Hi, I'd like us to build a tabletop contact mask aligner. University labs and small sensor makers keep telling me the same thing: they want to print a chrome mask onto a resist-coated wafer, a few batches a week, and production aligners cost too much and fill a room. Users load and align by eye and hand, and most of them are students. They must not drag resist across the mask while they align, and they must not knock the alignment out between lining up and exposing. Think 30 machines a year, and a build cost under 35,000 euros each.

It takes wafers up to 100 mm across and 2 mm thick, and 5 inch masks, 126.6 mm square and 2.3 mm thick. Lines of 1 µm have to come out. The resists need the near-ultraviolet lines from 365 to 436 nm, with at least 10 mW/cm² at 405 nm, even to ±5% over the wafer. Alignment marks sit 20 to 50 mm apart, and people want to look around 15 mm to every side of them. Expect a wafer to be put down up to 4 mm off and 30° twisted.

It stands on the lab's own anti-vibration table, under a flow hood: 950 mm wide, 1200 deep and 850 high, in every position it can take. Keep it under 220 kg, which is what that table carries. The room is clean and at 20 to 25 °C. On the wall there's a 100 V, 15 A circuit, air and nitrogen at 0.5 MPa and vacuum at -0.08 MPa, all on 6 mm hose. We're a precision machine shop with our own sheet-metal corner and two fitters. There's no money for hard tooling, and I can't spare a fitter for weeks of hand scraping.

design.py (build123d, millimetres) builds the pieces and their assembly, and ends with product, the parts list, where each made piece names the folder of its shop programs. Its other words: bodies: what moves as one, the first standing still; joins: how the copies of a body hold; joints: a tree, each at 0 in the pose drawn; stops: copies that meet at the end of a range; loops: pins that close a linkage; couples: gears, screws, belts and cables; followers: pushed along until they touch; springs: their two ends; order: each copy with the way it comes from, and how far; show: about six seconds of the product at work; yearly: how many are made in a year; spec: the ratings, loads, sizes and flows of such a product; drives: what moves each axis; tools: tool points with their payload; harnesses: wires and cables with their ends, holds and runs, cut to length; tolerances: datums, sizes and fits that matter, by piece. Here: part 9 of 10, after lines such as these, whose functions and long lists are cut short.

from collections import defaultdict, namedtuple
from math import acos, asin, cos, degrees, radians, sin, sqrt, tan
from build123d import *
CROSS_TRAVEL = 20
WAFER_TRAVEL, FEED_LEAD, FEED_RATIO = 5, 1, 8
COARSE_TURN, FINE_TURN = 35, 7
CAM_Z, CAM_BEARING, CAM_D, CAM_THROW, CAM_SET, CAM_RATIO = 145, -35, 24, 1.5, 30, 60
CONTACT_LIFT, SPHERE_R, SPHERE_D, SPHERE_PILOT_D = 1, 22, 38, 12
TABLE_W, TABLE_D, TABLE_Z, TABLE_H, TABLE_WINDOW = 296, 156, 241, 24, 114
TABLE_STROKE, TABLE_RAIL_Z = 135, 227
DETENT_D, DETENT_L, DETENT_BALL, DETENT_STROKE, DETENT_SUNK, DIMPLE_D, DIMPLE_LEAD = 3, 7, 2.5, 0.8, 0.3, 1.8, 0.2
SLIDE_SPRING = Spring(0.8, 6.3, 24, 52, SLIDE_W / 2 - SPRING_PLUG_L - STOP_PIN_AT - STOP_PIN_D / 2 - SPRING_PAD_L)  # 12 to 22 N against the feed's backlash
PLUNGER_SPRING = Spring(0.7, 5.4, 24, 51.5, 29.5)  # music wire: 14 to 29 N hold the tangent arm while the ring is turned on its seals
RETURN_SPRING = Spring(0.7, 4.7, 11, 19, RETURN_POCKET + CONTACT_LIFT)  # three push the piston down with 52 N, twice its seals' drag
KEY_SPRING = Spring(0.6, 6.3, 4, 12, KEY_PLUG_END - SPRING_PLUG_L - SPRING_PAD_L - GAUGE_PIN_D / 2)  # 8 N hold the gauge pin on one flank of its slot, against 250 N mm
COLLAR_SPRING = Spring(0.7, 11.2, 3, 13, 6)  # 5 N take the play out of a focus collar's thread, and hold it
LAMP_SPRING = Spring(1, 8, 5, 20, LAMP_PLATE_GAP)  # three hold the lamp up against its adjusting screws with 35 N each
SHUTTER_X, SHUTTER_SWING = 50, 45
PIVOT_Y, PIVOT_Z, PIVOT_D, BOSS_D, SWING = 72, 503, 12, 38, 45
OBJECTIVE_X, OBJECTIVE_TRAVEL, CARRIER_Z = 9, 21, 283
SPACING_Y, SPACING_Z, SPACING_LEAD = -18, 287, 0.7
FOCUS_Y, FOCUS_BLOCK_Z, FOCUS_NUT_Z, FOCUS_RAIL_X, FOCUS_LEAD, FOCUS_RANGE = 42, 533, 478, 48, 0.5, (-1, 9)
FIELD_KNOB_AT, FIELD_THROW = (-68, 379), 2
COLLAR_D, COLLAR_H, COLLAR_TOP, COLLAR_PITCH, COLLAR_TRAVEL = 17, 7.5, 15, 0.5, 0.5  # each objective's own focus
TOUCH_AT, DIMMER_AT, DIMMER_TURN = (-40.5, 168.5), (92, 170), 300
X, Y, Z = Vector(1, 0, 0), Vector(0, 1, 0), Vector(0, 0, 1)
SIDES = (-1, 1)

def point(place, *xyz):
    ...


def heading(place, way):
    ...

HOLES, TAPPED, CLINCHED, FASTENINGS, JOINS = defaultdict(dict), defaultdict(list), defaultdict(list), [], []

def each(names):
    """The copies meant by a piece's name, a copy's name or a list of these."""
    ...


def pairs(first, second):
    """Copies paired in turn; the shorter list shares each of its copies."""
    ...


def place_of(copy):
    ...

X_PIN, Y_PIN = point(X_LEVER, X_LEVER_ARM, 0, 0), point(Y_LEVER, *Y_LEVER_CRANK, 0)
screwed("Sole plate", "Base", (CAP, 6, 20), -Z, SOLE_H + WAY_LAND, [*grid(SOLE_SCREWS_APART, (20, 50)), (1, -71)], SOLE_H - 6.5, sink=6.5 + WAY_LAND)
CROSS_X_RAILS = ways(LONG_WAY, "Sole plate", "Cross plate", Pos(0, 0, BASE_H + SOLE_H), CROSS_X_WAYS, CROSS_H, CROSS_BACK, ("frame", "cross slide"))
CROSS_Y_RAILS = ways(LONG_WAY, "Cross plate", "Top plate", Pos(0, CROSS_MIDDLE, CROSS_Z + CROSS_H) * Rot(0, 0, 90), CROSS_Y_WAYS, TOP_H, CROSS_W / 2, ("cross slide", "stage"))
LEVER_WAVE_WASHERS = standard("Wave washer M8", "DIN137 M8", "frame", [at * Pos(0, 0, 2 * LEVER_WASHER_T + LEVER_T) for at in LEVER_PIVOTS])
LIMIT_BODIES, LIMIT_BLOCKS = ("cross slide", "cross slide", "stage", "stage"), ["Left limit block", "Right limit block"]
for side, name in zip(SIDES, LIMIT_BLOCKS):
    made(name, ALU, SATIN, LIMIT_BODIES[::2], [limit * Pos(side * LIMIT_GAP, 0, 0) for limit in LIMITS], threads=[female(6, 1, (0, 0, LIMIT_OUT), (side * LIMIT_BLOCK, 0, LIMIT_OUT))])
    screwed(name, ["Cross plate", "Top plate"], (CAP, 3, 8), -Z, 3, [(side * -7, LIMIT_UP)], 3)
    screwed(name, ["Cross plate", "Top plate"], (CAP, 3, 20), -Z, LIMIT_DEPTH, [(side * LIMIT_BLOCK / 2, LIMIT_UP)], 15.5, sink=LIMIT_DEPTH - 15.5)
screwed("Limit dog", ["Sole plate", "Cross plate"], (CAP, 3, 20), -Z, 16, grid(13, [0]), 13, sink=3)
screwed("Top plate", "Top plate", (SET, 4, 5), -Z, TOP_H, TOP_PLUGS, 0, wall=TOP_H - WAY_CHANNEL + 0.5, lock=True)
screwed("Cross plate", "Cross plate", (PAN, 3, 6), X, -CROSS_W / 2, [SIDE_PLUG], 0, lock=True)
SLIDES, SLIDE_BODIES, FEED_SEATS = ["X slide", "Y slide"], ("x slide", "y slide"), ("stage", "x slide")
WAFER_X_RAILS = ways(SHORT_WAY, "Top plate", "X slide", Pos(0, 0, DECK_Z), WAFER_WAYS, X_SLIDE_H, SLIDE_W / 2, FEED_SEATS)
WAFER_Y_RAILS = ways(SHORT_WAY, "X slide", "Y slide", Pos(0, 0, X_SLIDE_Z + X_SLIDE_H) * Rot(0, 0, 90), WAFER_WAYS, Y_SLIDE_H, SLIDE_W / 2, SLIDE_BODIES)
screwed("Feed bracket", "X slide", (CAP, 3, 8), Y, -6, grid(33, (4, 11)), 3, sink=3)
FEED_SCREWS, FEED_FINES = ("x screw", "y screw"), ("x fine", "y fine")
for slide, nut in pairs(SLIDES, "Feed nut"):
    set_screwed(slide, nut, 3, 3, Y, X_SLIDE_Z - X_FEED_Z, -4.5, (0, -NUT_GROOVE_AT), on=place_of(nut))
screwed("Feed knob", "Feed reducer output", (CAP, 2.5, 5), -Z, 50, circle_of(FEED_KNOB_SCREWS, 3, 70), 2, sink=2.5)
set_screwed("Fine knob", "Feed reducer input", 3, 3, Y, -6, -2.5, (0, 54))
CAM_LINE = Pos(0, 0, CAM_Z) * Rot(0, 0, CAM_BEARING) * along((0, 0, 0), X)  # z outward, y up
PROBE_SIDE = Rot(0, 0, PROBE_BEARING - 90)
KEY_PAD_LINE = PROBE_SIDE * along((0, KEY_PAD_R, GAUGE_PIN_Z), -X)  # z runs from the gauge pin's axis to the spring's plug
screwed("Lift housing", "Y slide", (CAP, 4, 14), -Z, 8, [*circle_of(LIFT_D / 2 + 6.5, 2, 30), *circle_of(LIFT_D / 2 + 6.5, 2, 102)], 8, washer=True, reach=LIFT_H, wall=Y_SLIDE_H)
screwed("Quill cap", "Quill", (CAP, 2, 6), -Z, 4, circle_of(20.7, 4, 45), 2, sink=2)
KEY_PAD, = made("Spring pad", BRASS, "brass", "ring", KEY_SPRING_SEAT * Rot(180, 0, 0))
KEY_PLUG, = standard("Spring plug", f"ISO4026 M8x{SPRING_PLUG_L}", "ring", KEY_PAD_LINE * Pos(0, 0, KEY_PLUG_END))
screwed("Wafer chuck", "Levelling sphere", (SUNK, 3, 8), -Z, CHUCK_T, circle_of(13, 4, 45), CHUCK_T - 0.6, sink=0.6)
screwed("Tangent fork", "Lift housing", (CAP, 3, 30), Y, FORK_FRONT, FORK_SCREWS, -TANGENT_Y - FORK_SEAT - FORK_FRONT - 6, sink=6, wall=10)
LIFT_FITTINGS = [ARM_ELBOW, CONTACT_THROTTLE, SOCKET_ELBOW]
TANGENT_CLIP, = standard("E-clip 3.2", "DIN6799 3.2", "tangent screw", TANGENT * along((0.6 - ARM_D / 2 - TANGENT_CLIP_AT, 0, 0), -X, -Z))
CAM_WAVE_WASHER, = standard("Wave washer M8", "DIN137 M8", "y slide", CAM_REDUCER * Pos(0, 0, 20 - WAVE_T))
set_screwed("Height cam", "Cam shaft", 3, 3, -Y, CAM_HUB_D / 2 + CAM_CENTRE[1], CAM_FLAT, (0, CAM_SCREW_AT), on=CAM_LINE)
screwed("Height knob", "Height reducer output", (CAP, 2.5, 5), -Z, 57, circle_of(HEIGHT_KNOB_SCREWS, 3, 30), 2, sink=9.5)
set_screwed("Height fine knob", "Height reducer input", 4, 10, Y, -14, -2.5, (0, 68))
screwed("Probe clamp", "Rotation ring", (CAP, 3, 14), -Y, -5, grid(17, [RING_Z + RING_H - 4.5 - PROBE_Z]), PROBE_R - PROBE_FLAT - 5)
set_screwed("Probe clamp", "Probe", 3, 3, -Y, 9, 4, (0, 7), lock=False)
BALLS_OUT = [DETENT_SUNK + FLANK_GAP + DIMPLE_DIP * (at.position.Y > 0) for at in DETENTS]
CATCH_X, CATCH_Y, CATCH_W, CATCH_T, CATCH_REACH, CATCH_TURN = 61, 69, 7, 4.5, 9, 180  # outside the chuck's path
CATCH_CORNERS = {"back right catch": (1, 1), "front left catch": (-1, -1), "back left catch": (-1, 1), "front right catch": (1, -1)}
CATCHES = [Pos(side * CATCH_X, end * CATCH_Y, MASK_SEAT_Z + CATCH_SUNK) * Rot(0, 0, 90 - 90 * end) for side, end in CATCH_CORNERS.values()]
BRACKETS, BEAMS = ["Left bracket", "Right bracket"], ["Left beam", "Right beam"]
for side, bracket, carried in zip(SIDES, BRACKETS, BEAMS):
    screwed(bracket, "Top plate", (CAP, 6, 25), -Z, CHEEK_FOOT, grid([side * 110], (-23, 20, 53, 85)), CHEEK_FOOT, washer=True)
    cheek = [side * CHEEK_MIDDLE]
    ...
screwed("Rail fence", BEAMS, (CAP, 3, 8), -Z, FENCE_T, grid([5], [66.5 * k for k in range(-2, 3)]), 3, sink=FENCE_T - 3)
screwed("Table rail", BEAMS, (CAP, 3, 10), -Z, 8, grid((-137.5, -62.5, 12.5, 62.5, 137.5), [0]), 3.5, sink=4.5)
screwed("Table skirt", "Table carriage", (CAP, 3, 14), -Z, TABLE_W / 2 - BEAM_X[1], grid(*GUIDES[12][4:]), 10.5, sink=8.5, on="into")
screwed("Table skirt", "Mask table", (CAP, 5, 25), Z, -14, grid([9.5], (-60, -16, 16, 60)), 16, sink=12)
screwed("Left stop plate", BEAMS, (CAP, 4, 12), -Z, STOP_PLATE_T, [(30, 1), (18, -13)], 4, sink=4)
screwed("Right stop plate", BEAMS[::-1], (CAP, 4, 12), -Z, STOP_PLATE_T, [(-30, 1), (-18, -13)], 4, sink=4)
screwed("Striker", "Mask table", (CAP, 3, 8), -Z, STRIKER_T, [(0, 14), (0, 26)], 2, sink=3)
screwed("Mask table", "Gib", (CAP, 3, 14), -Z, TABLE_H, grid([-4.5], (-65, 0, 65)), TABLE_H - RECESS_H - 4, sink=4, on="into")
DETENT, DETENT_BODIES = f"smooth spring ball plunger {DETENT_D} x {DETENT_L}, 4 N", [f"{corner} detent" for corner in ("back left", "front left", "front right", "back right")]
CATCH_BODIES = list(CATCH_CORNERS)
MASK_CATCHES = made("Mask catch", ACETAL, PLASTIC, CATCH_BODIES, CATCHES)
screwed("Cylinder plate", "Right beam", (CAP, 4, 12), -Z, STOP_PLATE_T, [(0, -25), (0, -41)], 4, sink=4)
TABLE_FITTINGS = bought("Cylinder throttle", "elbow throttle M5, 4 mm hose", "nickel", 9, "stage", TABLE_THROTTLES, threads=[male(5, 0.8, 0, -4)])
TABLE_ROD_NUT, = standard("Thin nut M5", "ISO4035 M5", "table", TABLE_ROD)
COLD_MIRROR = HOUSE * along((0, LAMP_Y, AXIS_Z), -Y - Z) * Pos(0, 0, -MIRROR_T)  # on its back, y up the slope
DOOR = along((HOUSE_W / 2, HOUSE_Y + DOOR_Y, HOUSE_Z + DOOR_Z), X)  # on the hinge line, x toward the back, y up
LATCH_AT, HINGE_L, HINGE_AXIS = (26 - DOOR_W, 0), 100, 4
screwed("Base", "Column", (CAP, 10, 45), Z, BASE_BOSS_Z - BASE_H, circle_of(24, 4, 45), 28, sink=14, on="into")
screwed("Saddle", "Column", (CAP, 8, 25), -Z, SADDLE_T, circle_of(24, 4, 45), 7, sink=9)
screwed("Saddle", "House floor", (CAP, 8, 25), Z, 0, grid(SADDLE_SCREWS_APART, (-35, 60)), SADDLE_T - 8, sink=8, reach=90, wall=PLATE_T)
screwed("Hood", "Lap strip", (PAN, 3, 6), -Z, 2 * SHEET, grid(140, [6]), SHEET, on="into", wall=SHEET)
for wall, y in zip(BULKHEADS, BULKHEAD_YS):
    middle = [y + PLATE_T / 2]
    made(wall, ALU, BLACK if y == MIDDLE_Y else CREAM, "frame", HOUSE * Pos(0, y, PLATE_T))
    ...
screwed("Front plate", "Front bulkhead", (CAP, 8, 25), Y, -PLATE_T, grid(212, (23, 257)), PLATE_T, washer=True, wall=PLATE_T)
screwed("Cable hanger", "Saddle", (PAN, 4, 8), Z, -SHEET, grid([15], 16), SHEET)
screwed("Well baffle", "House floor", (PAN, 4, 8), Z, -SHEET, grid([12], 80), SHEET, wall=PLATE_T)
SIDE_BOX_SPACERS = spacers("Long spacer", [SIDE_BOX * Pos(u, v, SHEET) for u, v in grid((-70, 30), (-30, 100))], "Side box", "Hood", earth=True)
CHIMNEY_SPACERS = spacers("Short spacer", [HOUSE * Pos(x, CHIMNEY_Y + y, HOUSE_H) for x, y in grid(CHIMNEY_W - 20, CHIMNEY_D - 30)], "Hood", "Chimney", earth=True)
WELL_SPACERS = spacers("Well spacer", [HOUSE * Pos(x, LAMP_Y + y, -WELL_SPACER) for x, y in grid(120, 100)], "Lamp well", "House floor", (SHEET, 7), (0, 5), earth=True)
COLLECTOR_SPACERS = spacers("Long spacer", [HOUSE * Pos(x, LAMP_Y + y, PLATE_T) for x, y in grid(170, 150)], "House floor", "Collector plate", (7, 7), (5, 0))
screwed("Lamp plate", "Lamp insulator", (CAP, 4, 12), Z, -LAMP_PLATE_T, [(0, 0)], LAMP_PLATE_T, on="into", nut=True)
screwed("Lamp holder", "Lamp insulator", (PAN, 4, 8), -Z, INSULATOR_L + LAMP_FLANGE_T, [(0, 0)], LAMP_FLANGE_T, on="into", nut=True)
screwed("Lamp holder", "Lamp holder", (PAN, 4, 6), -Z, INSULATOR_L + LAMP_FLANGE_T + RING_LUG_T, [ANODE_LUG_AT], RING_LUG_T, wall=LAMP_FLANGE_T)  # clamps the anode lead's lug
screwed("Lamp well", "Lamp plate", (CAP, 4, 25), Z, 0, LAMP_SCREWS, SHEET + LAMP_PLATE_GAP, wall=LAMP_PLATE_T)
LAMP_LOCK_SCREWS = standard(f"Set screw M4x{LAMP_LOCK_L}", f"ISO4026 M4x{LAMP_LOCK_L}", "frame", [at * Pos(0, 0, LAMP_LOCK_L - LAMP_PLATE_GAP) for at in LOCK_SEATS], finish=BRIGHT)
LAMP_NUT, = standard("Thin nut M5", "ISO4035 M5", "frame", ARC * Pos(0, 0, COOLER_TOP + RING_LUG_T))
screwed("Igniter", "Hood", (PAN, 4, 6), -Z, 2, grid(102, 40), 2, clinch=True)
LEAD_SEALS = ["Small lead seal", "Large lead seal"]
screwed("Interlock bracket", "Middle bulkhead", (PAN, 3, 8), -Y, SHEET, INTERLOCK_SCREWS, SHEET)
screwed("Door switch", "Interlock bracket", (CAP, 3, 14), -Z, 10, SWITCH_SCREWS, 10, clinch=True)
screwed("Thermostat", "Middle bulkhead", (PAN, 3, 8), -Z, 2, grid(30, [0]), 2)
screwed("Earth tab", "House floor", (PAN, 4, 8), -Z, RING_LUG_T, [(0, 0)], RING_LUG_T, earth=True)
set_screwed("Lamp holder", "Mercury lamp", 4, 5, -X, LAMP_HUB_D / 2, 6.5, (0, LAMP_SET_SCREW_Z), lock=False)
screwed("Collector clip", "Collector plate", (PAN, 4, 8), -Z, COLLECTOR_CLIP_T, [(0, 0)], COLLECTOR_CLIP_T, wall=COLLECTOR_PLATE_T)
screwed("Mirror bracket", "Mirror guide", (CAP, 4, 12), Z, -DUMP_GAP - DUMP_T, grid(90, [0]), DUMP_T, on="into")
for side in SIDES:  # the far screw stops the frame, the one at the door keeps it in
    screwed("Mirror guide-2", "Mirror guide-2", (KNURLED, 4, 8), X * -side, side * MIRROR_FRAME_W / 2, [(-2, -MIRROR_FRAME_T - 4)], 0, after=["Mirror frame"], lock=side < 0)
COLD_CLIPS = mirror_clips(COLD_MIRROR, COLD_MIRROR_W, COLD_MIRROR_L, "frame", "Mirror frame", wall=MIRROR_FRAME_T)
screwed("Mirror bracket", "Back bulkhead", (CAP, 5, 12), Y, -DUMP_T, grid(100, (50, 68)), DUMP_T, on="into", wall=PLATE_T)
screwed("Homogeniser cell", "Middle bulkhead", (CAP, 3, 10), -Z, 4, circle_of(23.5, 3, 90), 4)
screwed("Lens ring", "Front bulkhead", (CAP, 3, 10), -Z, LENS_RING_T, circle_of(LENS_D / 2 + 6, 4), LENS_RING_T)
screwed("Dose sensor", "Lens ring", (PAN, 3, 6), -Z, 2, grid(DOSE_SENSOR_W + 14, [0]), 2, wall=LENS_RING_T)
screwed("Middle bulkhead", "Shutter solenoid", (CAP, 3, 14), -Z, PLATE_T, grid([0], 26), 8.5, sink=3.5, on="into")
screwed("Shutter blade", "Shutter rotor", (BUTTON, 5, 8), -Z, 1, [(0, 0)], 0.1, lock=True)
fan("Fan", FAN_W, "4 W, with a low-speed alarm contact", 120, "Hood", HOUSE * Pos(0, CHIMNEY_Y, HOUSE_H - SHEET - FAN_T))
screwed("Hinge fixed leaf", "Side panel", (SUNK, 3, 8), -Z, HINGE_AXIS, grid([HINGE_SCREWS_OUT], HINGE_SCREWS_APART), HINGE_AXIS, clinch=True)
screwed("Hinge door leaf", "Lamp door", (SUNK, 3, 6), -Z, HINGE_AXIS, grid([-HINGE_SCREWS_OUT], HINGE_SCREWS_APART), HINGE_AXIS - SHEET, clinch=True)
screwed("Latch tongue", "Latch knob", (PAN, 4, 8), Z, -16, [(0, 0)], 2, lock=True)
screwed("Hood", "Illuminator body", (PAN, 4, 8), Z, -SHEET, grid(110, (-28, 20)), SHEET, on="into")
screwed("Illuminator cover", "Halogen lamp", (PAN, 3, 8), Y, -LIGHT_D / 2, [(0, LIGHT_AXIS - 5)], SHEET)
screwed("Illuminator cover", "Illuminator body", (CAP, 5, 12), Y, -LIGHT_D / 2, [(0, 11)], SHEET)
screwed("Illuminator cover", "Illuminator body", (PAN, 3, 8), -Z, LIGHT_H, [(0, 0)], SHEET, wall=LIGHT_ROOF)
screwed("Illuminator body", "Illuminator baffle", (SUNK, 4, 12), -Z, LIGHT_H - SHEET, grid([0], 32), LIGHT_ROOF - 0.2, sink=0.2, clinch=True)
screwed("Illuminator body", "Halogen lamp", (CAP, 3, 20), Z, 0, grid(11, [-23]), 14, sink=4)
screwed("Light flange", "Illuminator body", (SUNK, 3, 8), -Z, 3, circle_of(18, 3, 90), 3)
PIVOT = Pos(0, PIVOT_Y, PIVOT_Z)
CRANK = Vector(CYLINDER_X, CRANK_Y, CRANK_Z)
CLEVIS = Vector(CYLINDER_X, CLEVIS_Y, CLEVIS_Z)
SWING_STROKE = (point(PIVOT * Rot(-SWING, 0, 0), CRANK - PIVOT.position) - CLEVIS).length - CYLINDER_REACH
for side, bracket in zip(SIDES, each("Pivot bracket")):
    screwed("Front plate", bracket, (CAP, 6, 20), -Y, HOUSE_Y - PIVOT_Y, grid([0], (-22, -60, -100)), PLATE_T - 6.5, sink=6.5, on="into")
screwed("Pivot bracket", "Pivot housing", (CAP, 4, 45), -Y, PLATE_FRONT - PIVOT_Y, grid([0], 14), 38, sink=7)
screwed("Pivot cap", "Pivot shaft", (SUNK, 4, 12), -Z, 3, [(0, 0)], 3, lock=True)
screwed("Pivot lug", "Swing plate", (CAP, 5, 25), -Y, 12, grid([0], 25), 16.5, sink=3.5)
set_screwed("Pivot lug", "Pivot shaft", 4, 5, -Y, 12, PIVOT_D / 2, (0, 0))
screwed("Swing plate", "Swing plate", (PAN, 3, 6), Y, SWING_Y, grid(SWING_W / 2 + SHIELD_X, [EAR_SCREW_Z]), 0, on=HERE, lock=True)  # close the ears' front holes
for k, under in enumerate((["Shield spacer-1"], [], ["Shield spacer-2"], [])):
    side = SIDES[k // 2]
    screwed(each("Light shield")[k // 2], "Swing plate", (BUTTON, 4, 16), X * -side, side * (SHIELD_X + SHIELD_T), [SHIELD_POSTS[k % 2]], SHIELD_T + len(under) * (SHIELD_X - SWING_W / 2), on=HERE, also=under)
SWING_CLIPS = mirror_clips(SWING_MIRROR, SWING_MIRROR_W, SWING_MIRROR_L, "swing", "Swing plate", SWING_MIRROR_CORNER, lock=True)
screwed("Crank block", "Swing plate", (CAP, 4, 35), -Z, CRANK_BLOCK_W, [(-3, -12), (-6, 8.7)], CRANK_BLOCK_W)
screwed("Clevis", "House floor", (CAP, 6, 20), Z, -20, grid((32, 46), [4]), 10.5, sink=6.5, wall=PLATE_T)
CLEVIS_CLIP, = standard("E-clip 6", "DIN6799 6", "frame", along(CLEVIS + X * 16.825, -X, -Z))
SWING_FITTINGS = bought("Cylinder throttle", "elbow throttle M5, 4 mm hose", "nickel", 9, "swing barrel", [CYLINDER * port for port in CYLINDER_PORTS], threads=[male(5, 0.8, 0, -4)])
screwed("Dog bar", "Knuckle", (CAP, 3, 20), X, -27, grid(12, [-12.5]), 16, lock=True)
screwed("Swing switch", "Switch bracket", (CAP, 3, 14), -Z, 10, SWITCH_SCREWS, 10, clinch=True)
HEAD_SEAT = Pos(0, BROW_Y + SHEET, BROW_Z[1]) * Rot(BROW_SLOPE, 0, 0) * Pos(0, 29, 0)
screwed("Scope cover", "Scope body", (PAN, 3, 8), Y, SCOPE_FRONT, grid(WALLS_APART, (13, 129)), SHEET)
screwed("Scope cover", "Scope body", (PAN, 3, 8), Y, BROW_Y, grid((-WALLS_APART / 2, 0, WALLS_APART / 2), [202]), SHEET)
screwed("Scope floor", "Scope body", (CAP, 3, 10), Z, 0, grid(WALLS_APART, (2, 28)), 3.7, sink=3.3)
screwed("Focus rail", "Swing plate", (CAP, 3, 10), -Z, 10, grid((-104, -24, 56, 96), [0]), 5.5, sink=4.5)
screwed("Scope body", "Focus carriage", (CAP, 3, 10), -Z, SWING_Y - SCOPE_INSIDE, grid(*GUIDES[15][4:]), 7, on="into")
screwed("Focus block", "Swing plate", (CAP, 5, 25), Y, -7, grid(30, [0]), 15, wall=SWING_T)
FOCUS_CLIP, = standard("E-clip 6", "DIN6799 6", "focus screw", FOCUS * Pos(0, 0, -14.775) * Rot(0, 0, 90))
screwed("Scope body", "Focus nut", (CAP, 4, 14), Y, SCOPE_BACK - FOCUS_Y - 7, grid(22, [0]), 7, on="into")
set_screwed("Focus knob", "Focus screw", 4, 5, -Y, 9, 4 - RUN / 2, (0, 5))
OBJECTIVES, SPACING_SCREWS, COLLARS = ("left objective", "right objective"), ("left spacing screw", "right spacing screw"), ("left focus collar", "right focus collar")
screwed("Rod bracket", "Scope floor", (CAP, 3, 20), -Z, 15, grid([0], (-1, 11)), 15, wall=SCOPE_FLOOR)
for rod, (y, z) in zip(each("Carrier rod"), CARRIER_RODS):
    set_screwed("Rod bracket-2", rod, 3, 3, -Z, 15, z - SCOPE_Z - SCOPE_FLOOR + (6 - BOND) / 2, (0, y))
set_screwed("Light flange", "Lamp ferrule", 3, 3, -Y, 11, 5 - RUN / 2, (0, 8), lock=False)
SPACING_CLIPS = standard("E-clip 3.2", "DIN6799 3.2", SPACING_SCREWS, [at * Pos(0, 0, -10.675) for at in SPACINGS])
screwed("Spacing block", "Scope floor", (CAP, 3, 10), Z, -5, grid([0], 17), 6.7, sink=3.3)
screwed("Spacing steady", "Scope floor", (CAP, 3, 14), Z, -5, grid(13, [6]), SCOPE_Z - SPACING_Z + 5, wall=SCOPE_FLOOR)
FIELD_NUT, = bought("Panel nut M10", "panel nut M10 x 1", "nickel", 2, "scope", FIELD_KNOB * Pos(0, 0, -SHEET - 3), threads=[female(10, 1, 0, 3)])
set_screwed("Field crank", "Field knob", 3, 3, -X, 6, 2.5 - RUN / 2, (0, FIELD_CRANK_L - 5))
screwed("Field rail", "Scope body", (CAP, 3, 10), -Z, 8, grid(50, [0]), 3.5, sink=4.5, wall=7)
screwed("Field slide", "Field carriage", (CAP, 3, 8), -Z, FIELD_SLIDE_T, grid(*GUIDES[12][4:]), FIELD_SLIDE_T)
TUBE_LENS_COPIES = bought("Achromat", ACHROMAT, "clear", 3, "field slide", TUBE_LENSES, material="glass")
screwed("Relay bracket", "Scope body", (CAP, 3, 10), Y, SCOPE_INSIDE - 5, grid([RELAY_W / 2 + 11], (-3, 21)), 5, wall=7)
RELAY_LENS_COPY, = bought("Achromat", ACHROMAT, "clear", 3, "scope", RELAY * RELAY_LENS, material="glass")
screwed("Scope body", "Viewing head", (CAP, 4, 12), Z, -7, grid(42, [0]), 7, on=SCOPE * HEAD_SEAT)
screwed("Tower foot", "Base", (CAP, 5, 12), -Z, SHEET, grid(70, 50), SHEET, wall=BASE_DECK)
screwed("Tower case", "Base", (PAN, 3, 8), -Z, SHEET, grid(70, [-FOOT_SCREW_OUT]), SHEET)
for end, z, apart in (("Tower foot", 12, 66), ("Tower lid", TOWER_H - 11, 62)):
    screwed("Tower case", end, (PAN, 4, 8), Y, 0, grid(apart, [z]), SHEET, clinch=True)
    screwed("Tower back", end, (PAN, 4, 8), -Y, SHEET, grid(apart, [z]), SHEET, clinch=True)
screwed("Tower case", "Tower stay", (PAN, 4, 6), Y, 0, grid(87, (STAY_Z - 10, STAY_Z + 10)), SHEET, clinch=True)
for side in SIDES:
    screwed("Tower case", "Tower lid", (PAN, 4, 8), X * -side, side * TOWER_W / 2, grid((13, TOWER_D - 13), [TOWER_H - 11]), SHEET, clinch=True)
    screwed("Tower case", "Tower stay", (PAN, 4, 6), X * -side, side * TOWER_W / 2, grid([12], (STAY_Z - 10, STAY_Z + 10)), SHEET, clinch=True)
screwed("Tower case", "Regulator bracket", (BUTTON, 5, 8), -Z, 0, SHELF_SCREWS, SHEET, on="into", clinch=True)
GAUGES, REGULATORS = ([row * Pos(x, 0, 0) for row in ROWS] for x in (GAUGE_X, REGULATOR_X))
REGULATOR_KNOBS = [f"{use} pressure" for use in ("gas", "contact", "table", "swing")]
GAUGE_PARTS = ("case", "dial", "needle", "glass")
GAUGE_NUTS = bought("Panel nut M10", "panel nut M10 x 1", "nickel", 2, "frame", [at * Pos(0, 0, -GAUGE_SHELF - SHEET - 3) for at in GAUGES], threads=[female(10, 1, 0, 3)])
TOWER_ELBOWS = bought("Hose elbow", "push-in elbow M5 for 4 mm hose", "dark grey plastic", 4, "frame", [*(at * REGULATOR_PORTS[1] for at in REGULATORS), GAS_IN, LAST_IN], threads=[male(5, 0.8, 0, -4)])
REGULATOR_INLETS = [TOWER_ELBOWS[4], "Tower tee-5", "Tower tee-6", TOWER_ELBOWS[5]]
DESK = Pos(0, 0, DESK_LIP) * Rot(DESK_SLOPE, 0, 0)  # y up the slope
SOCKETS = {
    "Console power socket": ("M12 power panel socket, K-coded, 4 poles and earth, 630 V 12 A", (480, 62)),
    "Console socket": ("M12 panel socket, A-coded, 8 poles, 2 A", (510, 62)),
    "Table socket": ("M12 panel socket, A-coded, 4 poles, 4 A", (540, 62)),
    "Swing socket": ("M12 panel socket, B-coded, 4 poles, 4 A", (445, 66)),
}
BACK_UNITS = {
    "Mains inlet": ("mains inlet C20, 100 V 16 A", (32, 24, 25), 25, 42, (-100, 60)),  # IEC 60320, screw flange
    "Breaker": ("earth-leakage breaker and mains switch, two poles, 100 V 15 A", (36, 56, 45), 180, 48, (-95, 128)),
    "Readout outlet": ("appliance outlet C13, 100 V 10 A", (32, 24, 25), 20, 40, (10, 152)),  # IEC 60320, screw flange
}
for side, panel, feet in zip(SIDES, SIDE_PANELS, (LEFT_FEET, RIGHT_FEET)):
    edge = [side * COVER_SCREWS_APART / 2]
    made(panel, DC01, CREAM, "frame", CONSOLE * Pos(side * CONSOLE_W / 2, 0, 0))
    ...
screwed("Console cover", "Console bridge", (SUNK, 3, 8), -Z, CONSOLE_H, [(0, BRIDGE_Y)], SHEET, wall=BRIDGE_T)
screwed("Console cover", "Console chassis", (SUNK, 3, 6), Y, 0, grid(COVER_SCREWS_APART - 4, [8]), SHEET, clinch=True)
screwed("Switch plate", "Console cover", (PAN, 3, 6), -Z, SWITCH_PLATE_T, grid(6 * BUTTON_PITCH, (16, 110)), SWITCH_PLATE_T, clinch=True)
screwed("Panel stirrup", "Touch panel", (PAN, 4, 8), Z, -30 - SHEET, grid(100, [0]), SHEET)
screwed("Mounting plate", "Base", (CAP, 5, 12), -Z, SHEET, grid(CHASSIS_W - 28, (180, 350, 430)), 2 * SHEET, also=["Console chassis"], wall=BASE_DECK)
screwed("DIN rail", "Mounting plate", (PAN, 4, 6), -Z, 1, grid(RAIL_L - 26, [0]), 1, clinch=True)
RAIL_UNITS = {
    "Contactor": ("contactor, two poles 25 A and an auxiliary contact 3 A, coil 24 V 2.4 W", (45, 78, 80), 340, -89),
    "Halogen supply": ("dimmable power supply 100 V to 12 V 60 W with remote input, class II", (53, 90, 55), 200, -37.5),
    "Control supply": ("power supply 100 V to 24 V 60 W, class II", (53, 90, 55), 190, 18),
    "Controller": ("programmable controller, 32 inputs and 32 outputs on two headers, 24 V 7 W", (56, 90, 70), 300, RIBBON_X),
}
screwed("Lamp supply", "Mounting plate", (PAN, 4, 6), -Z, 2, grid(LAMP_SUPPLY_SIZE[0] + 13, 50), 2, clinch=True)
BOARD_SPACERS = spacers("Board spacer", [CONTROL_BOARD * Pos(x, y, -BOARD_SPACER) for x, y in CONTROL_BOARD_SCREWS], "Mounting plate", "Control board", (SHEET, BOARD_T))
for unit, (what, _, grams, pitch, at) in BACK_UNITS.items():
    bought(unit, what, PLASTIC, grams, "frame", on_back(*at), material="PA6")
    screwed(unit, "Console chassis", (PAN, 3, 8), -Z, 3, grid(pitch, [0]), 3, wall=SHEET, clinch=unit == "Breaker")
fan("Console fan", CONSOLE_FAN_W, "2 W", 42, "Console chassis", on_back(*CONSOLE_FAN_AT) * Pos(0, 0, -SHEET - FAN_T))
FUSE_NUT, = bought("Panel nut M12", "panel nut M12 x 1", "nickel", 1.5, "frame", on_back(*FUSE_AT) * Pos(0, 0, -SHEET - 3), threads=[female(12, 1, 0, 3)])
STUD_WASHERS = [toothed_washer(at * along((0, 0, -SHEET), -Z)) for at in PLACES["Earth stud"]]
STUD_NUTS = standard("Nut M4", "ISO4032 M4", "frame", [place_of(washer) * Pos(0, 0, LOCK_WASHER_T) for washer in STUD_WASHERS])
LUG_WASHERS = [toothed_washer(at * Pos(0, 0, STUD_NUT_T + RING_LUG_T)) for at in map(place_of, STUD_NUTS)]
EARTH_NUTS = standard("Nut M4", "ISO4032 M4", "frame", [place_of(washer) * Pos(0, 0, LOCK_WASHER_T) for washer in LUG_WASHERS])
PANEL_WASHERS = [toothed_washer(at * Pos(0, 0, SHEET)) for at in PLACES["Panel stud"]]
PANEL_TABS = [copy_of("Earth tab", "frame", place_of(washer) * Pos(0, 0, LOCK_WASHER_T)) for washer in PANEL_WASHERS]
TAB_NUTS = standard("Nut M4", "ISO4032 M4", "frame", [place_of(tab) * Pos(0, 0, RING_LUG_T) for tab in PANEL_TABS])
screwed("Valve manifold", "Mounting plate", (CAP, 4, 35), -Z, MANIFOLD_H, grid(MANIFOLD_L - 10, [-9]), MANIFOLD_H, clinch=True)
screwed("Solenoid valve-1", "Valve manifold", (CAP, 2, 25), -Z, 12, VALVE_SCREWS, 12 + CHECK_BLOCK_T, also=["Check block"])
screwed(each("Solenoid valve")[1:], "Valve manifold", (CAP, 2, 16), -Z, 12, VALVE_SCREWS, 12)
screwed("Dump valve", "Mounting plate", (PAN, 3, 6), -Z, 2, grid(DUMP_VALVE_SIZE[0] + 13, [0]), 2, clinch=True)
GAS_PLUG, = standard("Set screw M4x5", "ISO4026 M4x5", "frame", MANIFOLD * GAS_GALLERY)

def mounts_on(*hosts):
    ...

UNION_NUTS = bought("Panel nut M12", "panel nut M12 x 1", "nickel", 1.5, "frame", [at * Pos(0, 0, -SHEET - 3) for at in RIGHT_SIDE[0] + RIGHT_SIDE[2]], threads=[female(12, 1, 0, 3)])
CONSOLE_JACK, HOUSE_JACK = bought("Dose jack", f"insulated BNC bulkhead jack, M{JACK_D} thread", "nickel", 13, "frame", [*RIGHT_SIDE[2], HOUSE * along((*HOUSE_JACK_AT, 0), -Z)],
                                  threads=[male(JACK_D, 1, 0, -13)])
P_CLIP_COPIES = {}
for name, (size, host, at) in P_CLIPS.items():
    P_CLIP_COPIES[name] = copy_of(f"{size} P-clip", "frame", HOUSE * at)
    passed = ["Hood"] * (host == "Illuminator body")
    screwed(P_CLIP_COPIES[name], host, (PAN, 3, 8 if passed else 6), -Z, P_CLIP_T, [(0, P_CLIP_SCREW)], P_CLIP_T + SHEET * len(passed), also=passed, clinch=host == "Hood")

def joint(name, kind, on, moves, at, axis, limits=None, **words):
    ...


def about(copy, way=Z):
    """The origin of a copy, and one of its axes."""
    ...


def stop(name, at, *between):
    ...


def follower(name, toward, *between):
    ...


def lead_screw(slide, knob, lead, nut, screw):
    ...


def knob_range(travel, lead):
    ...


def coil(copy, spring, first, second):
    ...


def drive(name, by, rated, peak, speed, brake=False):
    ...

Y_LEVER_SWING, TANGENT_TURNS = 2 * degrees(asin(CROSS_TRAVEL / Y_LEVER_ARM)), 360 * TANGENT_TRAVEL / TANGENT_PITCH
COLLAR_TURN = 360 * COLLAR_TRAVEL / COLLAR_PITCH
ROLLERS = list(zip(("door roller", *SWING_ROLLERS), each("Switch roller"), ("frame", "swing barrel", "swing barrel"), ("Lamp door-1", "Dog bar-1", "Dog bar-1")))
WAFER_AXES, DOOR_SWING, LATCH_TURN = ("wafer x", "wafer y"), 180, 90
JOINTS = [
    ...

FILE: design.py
    *(joint(body, "hinge", "holder", body, at.position, Z * side * end, (0, CATCH_TURN), after={"mask holder": TABLE_D}, holds_by=[washer, catch])
      for (body, (side, end)), at, washer, catch in zip(CATCH_CORNERS.items(), CATCHES, each("Catch wave washer"), MASK_CATCHES)),
    *(joint(body, "slide", "table", body, *about(copy), (-out, DETENT_STROKE - out)) for body, copy, out in zip(DETENT_BODIES, each("Detent ball"), BALLS_OUT)),
    joint("swing", "hinge", "frame", "swing", PIVOT.position, -X, (0, SWING)),
    joint("swing barrel", "hinge", "frame", "swing barrel", CLEVIS, X),
    joint("swing rod", "slide", "swing barrel", "swing rod", *about("Swing rod-1"), (0, SWING_STROKE)),
    joint("focus", "slide", "swing", "scope", *about("Focus nut-1"), FOCUS_RANGE),
    joint("focus screw", "hinge", "swing", "focus screw", *about("Focus screw-1"), knob_range(FOCUS_RANGE, FOCUS_LEAD)),
    *(joint(body, "slide", "scope", body, *about(screw), (0, OBJECTIVE_TRAVEL)) for body, screw in zip(OBJECTIVES, each("Spacing screw"))),
    *(joint(body, "hinge", "scope", body, *about(screw), knob_range((0, OBJECTIVE_TRAVEL), SPACING_LEAD)) for body, screw in zip(SPACING_SCREWS, each("Spacing screw"))),
    *(joint(body, "screw", seat, body, *about(collar), 2 * COLLAR_TURN, pitch=COLLAR_PITCH, holds_by=[spring, collar]) for body, seat, (collar, spring) in zip(COLLARS, OBJECTIVES, pairs("Focus collar", "Collar spring"))),
    joint("field knob", "hinge", "scope", "field knob", *about("Field knob-1"), holds_by=["Field wave washer-1", "Field crank-1"]),
    joint("field slide", "slide", "scope", "field slide", *about("Field slide-1", X), 2 * FIELD_THROW),
    joint("shutter", "hinge", "frame", "shutter", *about("Shutter rotor-1"), (0, SHUTTER_SWING)),
    joint("fan", "hinge", "frame", "fan", *about("Fan rotor-1")),
    joint("console fan", "hinge", "frame", "console fan", *about("Console fan rotor-1")),
    joint("lamp door", "hinge", "frame", "door", point(DOOR, 0, 0, HINGE_AXIS), Z, (0, DOOR_SWING), after={"door latch": LATCH_TURN}),
    joint("door latch", "hinge", "door", "latch", *about("Latch knob-1"), (0, LATCH_TURN), holds_by=["Latch body-1", "Latch knob-1"]),
    *(joint(body, "slide", seat, body, point(place_of(roller), 0, 0, 5), heading(place_of(roller), -Y), (-0.5, 1)) for body, roller, seat, _ in ROLLERS),
    *(joint(body, "hinge", "frame", body, at.position, -Y) for body, at in zip(REGULATOR_KNOBS, REGULATORS)),
    joint("dimmer", "hinge", "frame", "dimmer", *about("Dimmer-1"), DIMMER_TURN),
]
END_STOPS = [
    stop("cross x", -CROSS_TRAVEL, "Limit screw-1", "Limit dog-1"), stop("cross x", CROSS_TRAVEL, "Limit screw-2", "Limit dog-1"),
    stop("cross y", CROSS_TRAVEL, "Limit screw-3", "Limit dog-2"), stop("cross y", -CROSS_TRAVEL, "Limit screw-4", "Limit dog-2"),
    *(stop(name, side * WAFER_TRAVEL, slide, pin) for name, slide, pin in zip(WAFER_AXES, each(SLIDES), each("Slide stop pin")) for side in SIDES),
    stop("tangent screw", -TANGENT_TURNS, TANGENT_CLIP, "Tangent bush-1"), stop("tangent screw", TANGENT_TURNS, "Tangent lock nut-1", "Tangent bush-1"),
    stop("tangent lock", TANGENT_TURNS, "Tangent lock nut-1", "Tangent bush-1"),
    *(stop("coarse turn", side * COARSE_TURN, "Key pin-1", "Rotation sleeve-1") for side in SIDES),
    stop("contact", 0, "Lift piston-1", "Quill-1"), stop("contact", CONTACT_LIFT, "Lift piston-1", "Quill cap-1"),
    stop("mask table", 0, "Striker-1", "Stop screw-1"), stop("mask table", TABLE_STROKE, "Striker-2", "Stop screw-2"),
    stop("mask holder", 0, "Mask holder-1", "Mask table-1"),
    *(stop(name, end, catch, "Mask holder-1") for name, catch in zip(CATCH_BODIES, MASK_CATCHES) for end in (0, CATCH_TURN)),
    stop("swing", 0, "Swing plate-1", "Swing stop-1"), stop("swing rod", SWING_STROKE, "Swing rod-1", "Swing cylinder-1"),
    *(stop("focus", end, "Scope body-1", "Focus stop pin-1") for end in FOCUS_RANGE),
    *(stop(name, end, carrier, "Scope floor-1") for name, carrier in zip(OBJECTIVES, each("Objective carrier")) for end in (0, OBJECTIVE_TRAVEL)),
    *(stop(name, COLLAR_TURN, *between) for name, between in zip(COLLARS, pairs("Focus collar", "Objective carrier"))),
    stop("lamp door", 0, "Lamp door-1", "Side panel-1"), stop("lamp door", DOOR_SWING, "Hinge door leaf-1", "Hinge fixed leaf-1"),
]
LOOPS = [
    {"between": ["cross slide", "x lever"], "type": "slot", "at": X_PIN, "axis": Z, "along": Y},
    {"between": ["stage", "y lever"], "type": "slot", "at": Y_PIN, "axis": Z, "along": X},
    {"between": ["field slide", "field knob"], "type": "slot", "at": place_of("Field crank pin-1").position, "axis": Y, "along": Z},
    {"between": ["swing rod", "swing"], "at": CRANK, "axis": X},
]
COUPLES = [
    *(lead_screw(slide, knob, FEED_LEAD, nut, screw) for slide, knob, nut, screw in zip(WAFER_AXES, FEED_SCREWS, each("Feed nut"), each("Feed screw"))),
    *({"follows": fine, "drive": knob, "ratio": FEED_RATIO, "between": between, "unit": True} for fine, knob, between in zip(FEED_FINES, FEED_SCREWS, pairs("Feed reducer input", "Feed reducer output"))),
    {"follows": "height fine", "drive": "height knob", "ratio": CAM_RATIO, "between": ["Height reducer input-1", "Height reducer output-1"], "unit": True},
    lead_screw("focus", "focus screw", FOCUS_LEAD, "Focus nut-1", "Focus screw-1"),
    *(lead_screw(slide, knob, SPACING_LEAD, nut, screw) for slide, knob, nut, screw in zip(OBJECTIVES, SPACING_SCREWS, each("Objective carrier"), each("Spacing screw"))),
]
FOLLOWERS = [
    follower("fine turn", -1, "Tangent arm-1", "Tangent screw-1"),
    follower("plunger", -1, "Plunger-1", "Tangent arm-1"),
    follower("height", -1, "Quill-1", "Cam bearing outer-1"),
    follower("probe", 1, "Probe plunger-1", "Gauge pin-1"),
    *(follower(body, 1, copy, "Mask holder-1") for body, copy in zip(DETENT_BODIES, each("Detent ball"))),
    *(follower(body, 1, roller, cam) for body, roller, _, cam in ROLLERS),
]
SPRINGS = [
    *(coil(copy, SLIDE_SPRING, body, seat) for copy, body, seat in zip(each("Slide spring"), SLIDE_BODIES, FEED_SEATS)),
    *(coil(copy, RETURN_SPRING, "piston", "quill") for copy in each("Return spring")),
    coil("Plunger spring-1", PLUNGER_SPRING, "plunger", "y slide"),
    coil("Key spring-1", KEY_SPRING, "ring", "ring"),
    *(coil(copy, COLLAR_SPRING, body, seat) for copy, body, seat in zip(each("Collar spring"), COLLARS, OBJECTIVES)),
    *(coil(copy, LAMP_SPRING, "frame", "frame") for copy in each("Lamp spring")),
]
DRIVES = [
    drive("swing", ["Swing cylinder", "Swing rod"], 11, 12, 30, brake=True),  # 245 N on an arm of 48 mm or more; the check block holds it
    drive("mask table", ["Table cylinder", "Table rod"], 86, 100, 100),
    drive("contact", ["Quill", "Lift piston"], 80, 150, 2),  # at 0.13 and 0.2 MPa, less the return springs
    drive("shutter", ["Shutter solenoid", "Shutter rotor"], 0.05, 0.1, 900),
    drive("fan", ["Fan", "Fan rotor"], 0.008, 0.015, 15000),
    drive("console fan", ["Console fan", "Console fan rotor"], 0.002, 0.004, 27000),
]
# Load, find the marks, align, make contact, swing the microscope clear and expose.
SHOW = [
    {"move": {"mask table": TABLE_STROKE}, "seconds": 1.4},
    {"move": {"mask table": 0}, "seconds": 1.4},
    {"move": {"x lever": 10, "y lever": -10}, "seconds": 0.5},
    {"move": {"x lever": 0, "y lever": 0}, "seconds": 0.5},
    {"move": {"x screw": 360, "y screw": -360, "tangent screw": 720, "coarse turn": 10, "focus screw": -360}, "seconds": 0.8},
    {"move": {"contact": CONTACT_LIFT}, "seconds": 0.5},
    {"move": {"swing": SWING}, "seconds": 1.5},
    {"move": {"shutter": SHUTTER_SWING}, "seconds": 0.2},
    {"light": True, "seconds": 0.6},
    {"move": {"shutter": 0}, "seconds": 0.2},
    {"move": {"swing": 0, "contact": 0}, "seconds": 1.5},
]


# ---------------------------------------------------------------- assembly

Step = namedtuple("Step", "copies way_in name steps", defaults=(None, None))


def way_in(way, travel):
    """From one side, or by a list of straight moves."""
    return {"path": way} if isinstance(way, list) else {"from": way, "travel": travel}


def put(names, way=Z, travel=60):
    return Step(each(names), way_in(way, travel))


def axial(names, way=Z, travel=60):
    """One step for each copy, which comes along an axis of its own."""
    return [put(copy, heading(place_of(copy), way), travel) for copy in each(names)]


def axial_units(*names, travel=60):
    """The same for bought units, whose parts go in together."""
    return [put(parts, heading(place_of(parts[0]), Z), travel) for parts in zip(*map(each, names))]


def group(name, steps, way=Z, travel=120, **words):
    """Built aside, and then put in as one."""
    return Step([], {**way_in(way, travel), **words}, name, steps)

def in_order(steps, waiting):
    """The steps, with each sheet's clinch nuts before it is put in, and each screw as soon as what it joins is there. Gives the order and its copies."""
    order, there = [], set()
    for step in steps:
        nuts = [nut for copy in step.copies for nut in CLINCHED[copy]]
        if nuts and there:
            step, nuts = Step([], step.way_in, f"{step.copies[0].lower()} with nuts", [step]), []
        way = step.way_in if there else {}
        if step.name:
            inner, members = in_order(step.steps, waiting)
            order += [{"group": step.name, "steps": inner}, {"put": [f"@{step.name}"], **way}]
        else:
            members = {*step.copies, *nuts}
            order += [{"put": step.copies, **way}, *({"put": nut.copies, **nut.way_in} for nut in axial(nuts, travel=4))]
        there |= members
        for fastening in [f for f in waiting if f.between <= there]:
            waiting.remove(fastening)
            order += [{"put": parts, **way_in(fastening.way, travel)} for parts, travel in ((fastening.washers, 10), (fastening.screws, fastening.travel)) if parts]
    return order, there


def tower_row(k, gauge, regulator, n):
    """The row k takes the copies n of that gauge and regulator."""
    return [group(f"regulator {k}", [put([f"{regulator}-{n}", f"{regulator} knob-{n}"]), *axial([TOWER_ELBOWS[k - 1], REGULATOR_INLETS[k - 1]]),
                                     put(f"Regulator bracket-{k}", -Y, 120), put(f"Regulator nut-{k}", -Y)], Y),
            put([f"{gauge} {part}-{n}" for part in GAUGE_PARTS], -Y), put(GAUGE_NUTS[k - 1], Y, 80), put(f"Tower tee-{k}", Y, 80)]


def panel_earth(k):
    return [put(f"Panel stud-{k}", Z, 10), *(put(copy, -Z, 10) for copy in (PANEL_WASHERS[k - 1], PANEL_TABS[k - 1], TAB_NUTS[k - 1]))]


def tie_mounts(*hosts):
    return axial(mounts_on(*hosts), travel=20)


CAM_WAY, DESK_UP, MIRROR_FACE = heading(CAM_LINE, Z), heading(DESK, Z), heading(COLD_MIRROR, Z)
FRAME_STEPS = [
    put("Base"), put("Frame dowel-3"), put("Column"), put("Frame dowel-4"), put("Saddle"), put(each("Frame dowel")[4:]), put("Cable hanger", -X), *tie_mounts("Base"),
]
STAGE_STEPS = [
    put(each("Lever washer")[:2]),
    *(group(name.lower(), [put(name), put(f"{name} pin"), put(f"Lever stem-{k}"), put(f"Ball knob-{k}")]) for k, name in enumerate(("X lever", "Y lever"), 1)),
    put(each("Lever washer")[2:]), put(LEVER_WAVE_WASHERS), put("Lever shim"), put("Lever pivot"),
    put(each("Frame dowel")[:2]), put("Sole plate"), put(CROSS_X_RAILS), put("Cross plate"), put(CROSS_Y_RAILS), group("top plate", [put("Top plate"), put("Slide stop pin-1")]),
    *axial(["Limit dog", *LIMIT_BLOCKS], travel=30),
    *(group(screw.lower(), [put(screw), *axial(nut, -Z)], heading(place_of(screw), Z), 25) for screw, nut in pairs("Limit screw", "Limit nut")),
    put(WAFER_X_RAILS), group("x slide", [put("X slide"), put("Feed nut-1", X), put("Slide stop pin-2")]),
    *(put(f"{name}-1", -X, 80) for name in ("Spring pad", "Slide spring", "Spring plug")),
    put(WAFER_Y_RAILS), group("y slide", [put("Y slide"), put("Feed nut-2", -Y)]),
    *(put(f"{name}-2", Y, 80) for name in ("Spring pad", "Slide spring", "Spring plug")),
    put("Feed bracket", -Y),
    group("lift housing", [put("Lift housing"), put("Cam bush", -CAM_WAY), put("Cam barrel", CAM_WAY)]),
    *axial(["Ring nut", "Cam sleeve", CAM_WAVE_WASHER]),
    group("height cam", [put("Height cam"), put(["Cam bearing inner", "Cam bearing outer"], -CAM_WAY)], Z, 100), put("Cam shaft", CAM_WAY, 170),
    put(["Height reducer case", "Height reducer output", "Height reducer input"], CAM_WAY), put("Height knob", CAM_WAY),
    group("height fine knob", [put("Height fine knob"), put("Height dial", -CAM_WAY), put("Height cap", CAM_WAY)], CAM_WAY),
    put("Rotation sleeve"), put("Tangent arm", -Y),
    group("tangent fork", [put("Tangent fork"), put("Tangent bush", -X), group("tangent screw", [put("Tangent screw"), put("Tangent lock nut", X)], -X), put(TANGENT_CLIP, Z, 20)], -Y),
    group("plunger", [put("Plunger barrel"), put("Plunger spring", -X), put("Plunger", -X)], X, 40),
    group("ring", [put("Rotation ring"), put("Skirt seal-2", -Z), put("Skirt seal-1", -Z)]),
    group("quill", [put("Quill"), group("piston", [put("Lift piston"), put("Piston seal-2", -Z), put("Piston seal-1", -Z)]), put("Return spring"), put("Quill cap"), put("Levelling socket")]),
    group("ball cage", [put("Ball cage"), *axial("Guide ball", travel=10)], Z, 40),
    *axial(["Key pin", "Lift nipple", LIFT_FITTINGS, "Ring lever", "Ring knob", "Gauge pin"], travel=40),
    *(put(copy, heading(KEY_PAD_LINE, Z), 40) for copy in (KEY_PAD, "Key spring", KEY_PLUG)),
    group("probe", [put("Probe clamp"), put(["Probe", "Probe plunger"], -Z)], heading(PROBE_SIDE, Y), 40),
    group("chuck", [put("Levelling sphere"), put("Wafer chuck")]), put("Wafer"),
    put("Bracket dowel"), put(BRACKETS, Z, 150), *tie_mounts("Left bracket"),
    *axial("Feed barrel"), *axial("Feed screw", travel=110), *axial_units("Feed reducer case", "Feed reducer output", "Feed reducer input"), *axial(["Feed knob", "Fine knob"]),
]
TABLE_STEPS = [
    put("Beam dowel"), put(BEAMS), put("Rail fence"),
    *(put([f"Table rail-{k}", f"Table carriage-{2 * k - 1}", f"Table carriage-{2 * k}"], X * side) for k, side in enumerate(SIDES, 1)),
    group("mask table", [
        put("Mask table"), put("Table skirt", -Z),
        *(group(f"gib {k}", [put(f"Gib-{k}"), *axial_units("Ball plunger", "Detent ball", travel=20)[2 * k - 2:2 * k]], -Z) for k in (1, 2)),
        *axial_units("Buffer screw", "Buffer pad"), *axial(["Striker", "Mask elbow"])]),
    *axial(["Left stop plate", "Right stop plate", "Stop screw", "Stop nut"], travel=30),
    group("table cylinder", [put(["Table cylinder", "Table rod"]), put("Cylinder plate", -Y, 170), put(TABLE_ROD_NUT, -Y)], Y, 20),
    *axial(TABLE_FITTINGS, travel=20), *axial("Table sensor-1", X, 25),
    group("mask holder", [put("Mask holder"), put("Mask", -Z), put(MASK_CATCHES, -Z), put("Catch wave washer", -Z), put("Catch screw", -Z)], -Y, TABLE_D + 4,
          aside={copy: heading(place_of(copy), Z) * -DETENT_SUNK for copy in each("Detent ball")}),
]
HOUSE_STEPS = [
    group("lamp house", [
        put("House floor"), put(WELL_SPACERS, -Z), put(COLLECTOR_SPACERS), put(["House power socket", "House socket", HOUSE_JACK], -Z), put("Well baffle", -Z, 90),
        put("Clevis", -Z), put("Earth tab-1"), *tie_mounts("House floor"), put(P_CLIP_COPIES["anode"]),
        put("Collector plate"), put("Collector", Z, 90), put("Collector clip"),
        group("lamp", [
            put("Lamp plate"), put("Lamp insulator"), put("Lamp holder"), put("Mercury lamp"), put("Lamp cooler"), put(LAMP_NUT), put("Lamp spring", -Z),
            group("well", [put("Lamp well"), put("Lamp lock standoff"), put("Key hole plug", X)], -Z), put(LAMP_LOCK_SCREWS, -Z)], -Z, 180),
        group("collimator", [put("Front bulkhead"), put("Collimator", Y), put("Lens ring", Y), put("Dose sensor", Y), *tie_mounts("Front bulkhead")]),
        group("shutter", [
            put("Middle bulkhead"), put("Homogeniser", -Y), put("Homogeniser cell", -Y), put(["Shutter solenoid", "Shutter rotor"], -Y), put("Shutter blade", Y),
            put(LEAD_SEALS, -Y), *tie_mounts("Middle bulkhead"), put("Interlock bracket", Y, 120), put("Thermostat", Y), put(["Door switch", "Switch roller-1"])]),
        group("cold mirror", [
            put("Mirror bracket"), put("Mirror guide", MIRROR_FACE), put("Back bulkhead", Y),
            group("mirror frame", [put("Mirror frame"), put("Cold mirror", MIRROR_FACE), *axial(COLD_CLIPS)], X, 200)]),
        group("hood", [
            put("Hood"), put("Lap strip", -X, 20), put(["Fan", "Fan rotor"], -Z), put("Fan guard", -Z), put(CHIMNEY_SPACERS), put(SIDE_BOX_SPACERS, -X), put(["Igniter", "Grommet"], -X),
            *axial("Guide mount", travel=20), *tie_mounts("Hood"),
            group("illuminator", [put("Illuminator body"), put("Illuminator baffle", -Y, 120), put("Halogen lamp", -Y), *axial(["Condenser", "Light flange"]), put("Illuminator cover", Z, 95)]),
            *axial([P_CLIP_COPIES[name] for name in ("igniter wall", "halogen roof", "fan roof")], travel=20)], Z, 330),
        put("Chimney"), put("Side box", -X, 70),
        group("side panel", [
            put("Side panel"), put("Lamp door", X, 120), put(["Hinge fixed leaf", "Hinge door leaf"], X), put("Arc window", X), put(["Latch body", "Latch knob"], X),
            put("Door nut", -X), put("Latch tongue", -X)], X)]),
    group("front plate", [
        put("Front plate"), *(group(bracket.lower(), [put(bracket), put(housing, -Y)], -Y) for bracket, housing in pairs("Pivot bracket", "Pivot housing")), put("Swing stop", -Y)], -Y),
    put("Table sensor-2", [X * -25, Z * -50, X * 150]),  # it lies under one of the saddle's screws
]
SCOPE_STEPS = [
    group("microscope", [
        put("Swing plate"), put("Pivot lug", Y), put("Swing mirror", Y), *axial(SWING_CLIPS),
        *axial(["Crank block", "Crank pin", "Pivot collar", "Shield spacer", "Focus stop pin"]), *(put(shield, X * side, 100) for shield, side in zip(each("Light shield"), SIDES)),
        put(["Focus rail", "Focus carriage"], -Y), put("Focus block", -Y),
        group("scope body", [put("Scope body"), put("Focus nut", Y), put(["Viewing head", "Eyepiece slide", "Port cap"], heading(HEAD_SEAT, Z)), *axial("Thumb screw-3")], -Y),
        put("Focus screw", Z, 100), put(FOCUS_CLIP, -Y, 12), put("Focus knob"),
        put(["Field rail", "Field carriage"], -Y, 130), group("field slide", [put("Field slide"), *axial(TUBE_LENS_COPIES, -Z, 40), put("Return prism", -Y), put("Field prism", -Y)], -Y, 130),
        group("relay", [put("Relay bracket"), put("Relay mirror", -X), *axial(RELAY_LENS_COPY, travel=20)], -Y, 130),
        group("scope floor", [
            put("Scope floor"),
            *(group(f"carrier {k}", [put(f"Objective carrier-{k}"), put(f"Beam splitter-{k}", X), put(f"Fold prism-{k}")], [X * 10 * side, Y * 10, Z * 120]) for k, side in enumerate(SIDES, 1)),
            put("Rod bracket"), put("Carrier rod", X, 150), put(["Spacing steady", "Spacing block"], -Z), *axial("Spacing screw", travel=100), put(SPACING_CLIPS, -Y, 25),
            *axial("Guide socket"), *axial(["Collar spring", "Focus collar", "Objective"], -Z)], -Z),
        group("scope cover", [
            put("Scope cover"), put("Field bush", -Y), put(FIELD_NUT, Y), put("Field knob", -Y), put("Field wave washer", Y),
            group("field crank", [put("Field crank"), put("Field crank pin", Y)], Y)], -Y),
        *axial_units("Eyepiece", "Eye lens")], -Y, 250),
    put("Pivot shaft", X, 250), *axial_units("Pivot bearing outer", "Pivot bearing inner"), *axial("Pivot cap"),
    group("swing cylinder", [
        put(["Swing cylinder", "Swing rod"]), *axial("Switch bracket", travel=170), *axial(["Nose nut", "Swing rod nut", "Knuckle"]),
        *axial_units("Swing switch", each("Switch roller")[1:]), put("Dog bar", -X)], -X, turn={"at": CRANK, "axis": X, "angle": 10}),
    put("Clevis pin", -X), put(CLEVIS_CLIP, Z, 15), put("Crank clip", -Y, 20), *axial(SWING_FITTINGS, travel=20),
    *axial(["Lamp ferrule", "Scope ferrule"]), *axial(each("Thumb screw")[:2], travel=20),
]
CONSOLE_STEPS = [
    group("chassis", [
        put("Console chassis"), put([*BACK_UNITS, "Fuse holder", "Earth stud"], Y), put(STUD_WASHERS, -Y), put([FUSE_NUT, STUD_NUTS], -Y), *tie_mounts("Console chassis"),
        put(["Console fan", "Console fan rotor"], -Y), put("Console fan guard", -Y)]),
    group("electrics", [
        put("Mounting plate"), put("DIN rail"), put(list(RAIL_UNITS)), put(["Lamp supply", "Dump valve"]), put(BOARD_SPACERS), put("Control board"),
        group("valves", [put("Valve manifold"), *axial(["Vacuum plug", GAS_PLUG, "Manifold fitting"]), put("Check block"), put("Solenoid valve")]),
        *tie_mounts("Lamp supply", "Mounting plate", "Control supply")], [Z * 16, Y * -60, Z * 200]),
    group("left side", [put("Console left side"), *panel_earth(1), put(["Inlet", "Inlet collet"], -X), *axial("Inlet nut", -Z), *tie_mounts("Console left side")], -X),
    group("right side", [
        put("Console right side"), *panel_earth(2), *axial(["Hose union", *SOCKETS, CONSOLE_JACK, "Hose grommet-1"]), *tie_mounts("Console right side"),
        *axial([UNION_NUTS, "Socket nut"], -Z)], [X * 20, Z * 300]),
    *(put(parts, [Y * -36, Z * 200]) for parts in (LUG_WASHERS, EARTH_NUTS)), put("Console bridge", [Y * -35, Z * 60]),
    put("Tower foot", Z, 120),
    group("tower", [
        put("Tower case"), put("Tower stay", Y, 120), put("Hose grommet-2", X, 20), *tie_mounts("Tower case"),
        *(step for n in (1, 2) for step in tower_row(n, "Low-pressure gauge", "Low-pressure regulator", n)),
        *(step for n in (1, 2) for step in tower_row(n + 2, "Gauge", "Regulator", n)), put("Tower lid", Z, 120)]),
    put("Tower back", Y), *tie_mounts("Tower back"),
    group("desk", [
        put("Console cover"), *panel_earth(3), put(["Touch panel", "Touch screen"], DESK_UP), put("Panel stirrup", -DESK_UP),
        put(["Dimmer", "Dimmer shaft"], -DESK_UP), put("Dimmer nut", DESK_UP), put(["Dimmer knob", "Dimmer cap"], DESK_UP), put("Switch plate", DESK_UP),
        put(["Button body", "White lens", "Power lens", "Stop lens", "Selector knob", "Button guard", "Wide guard"], DESK_UP), put("Button nut", -DESK_UP), put("Key board", -DESK_UP)]),
    put(["Readout", "Readout screen", "Readout key", "Readout enter key", "Readout soft key", "Readout lamp"]),
]
ORDER, _ = in_order([*FRAME_STEPS, *STAGE_STEPS, *TABLE_STEPS, *HOUSE_STEPS, *SCOPE_STEPS, *CONSOLE_STEPS, *axial("Base plug", travel=25)], list(FASTENINGS))
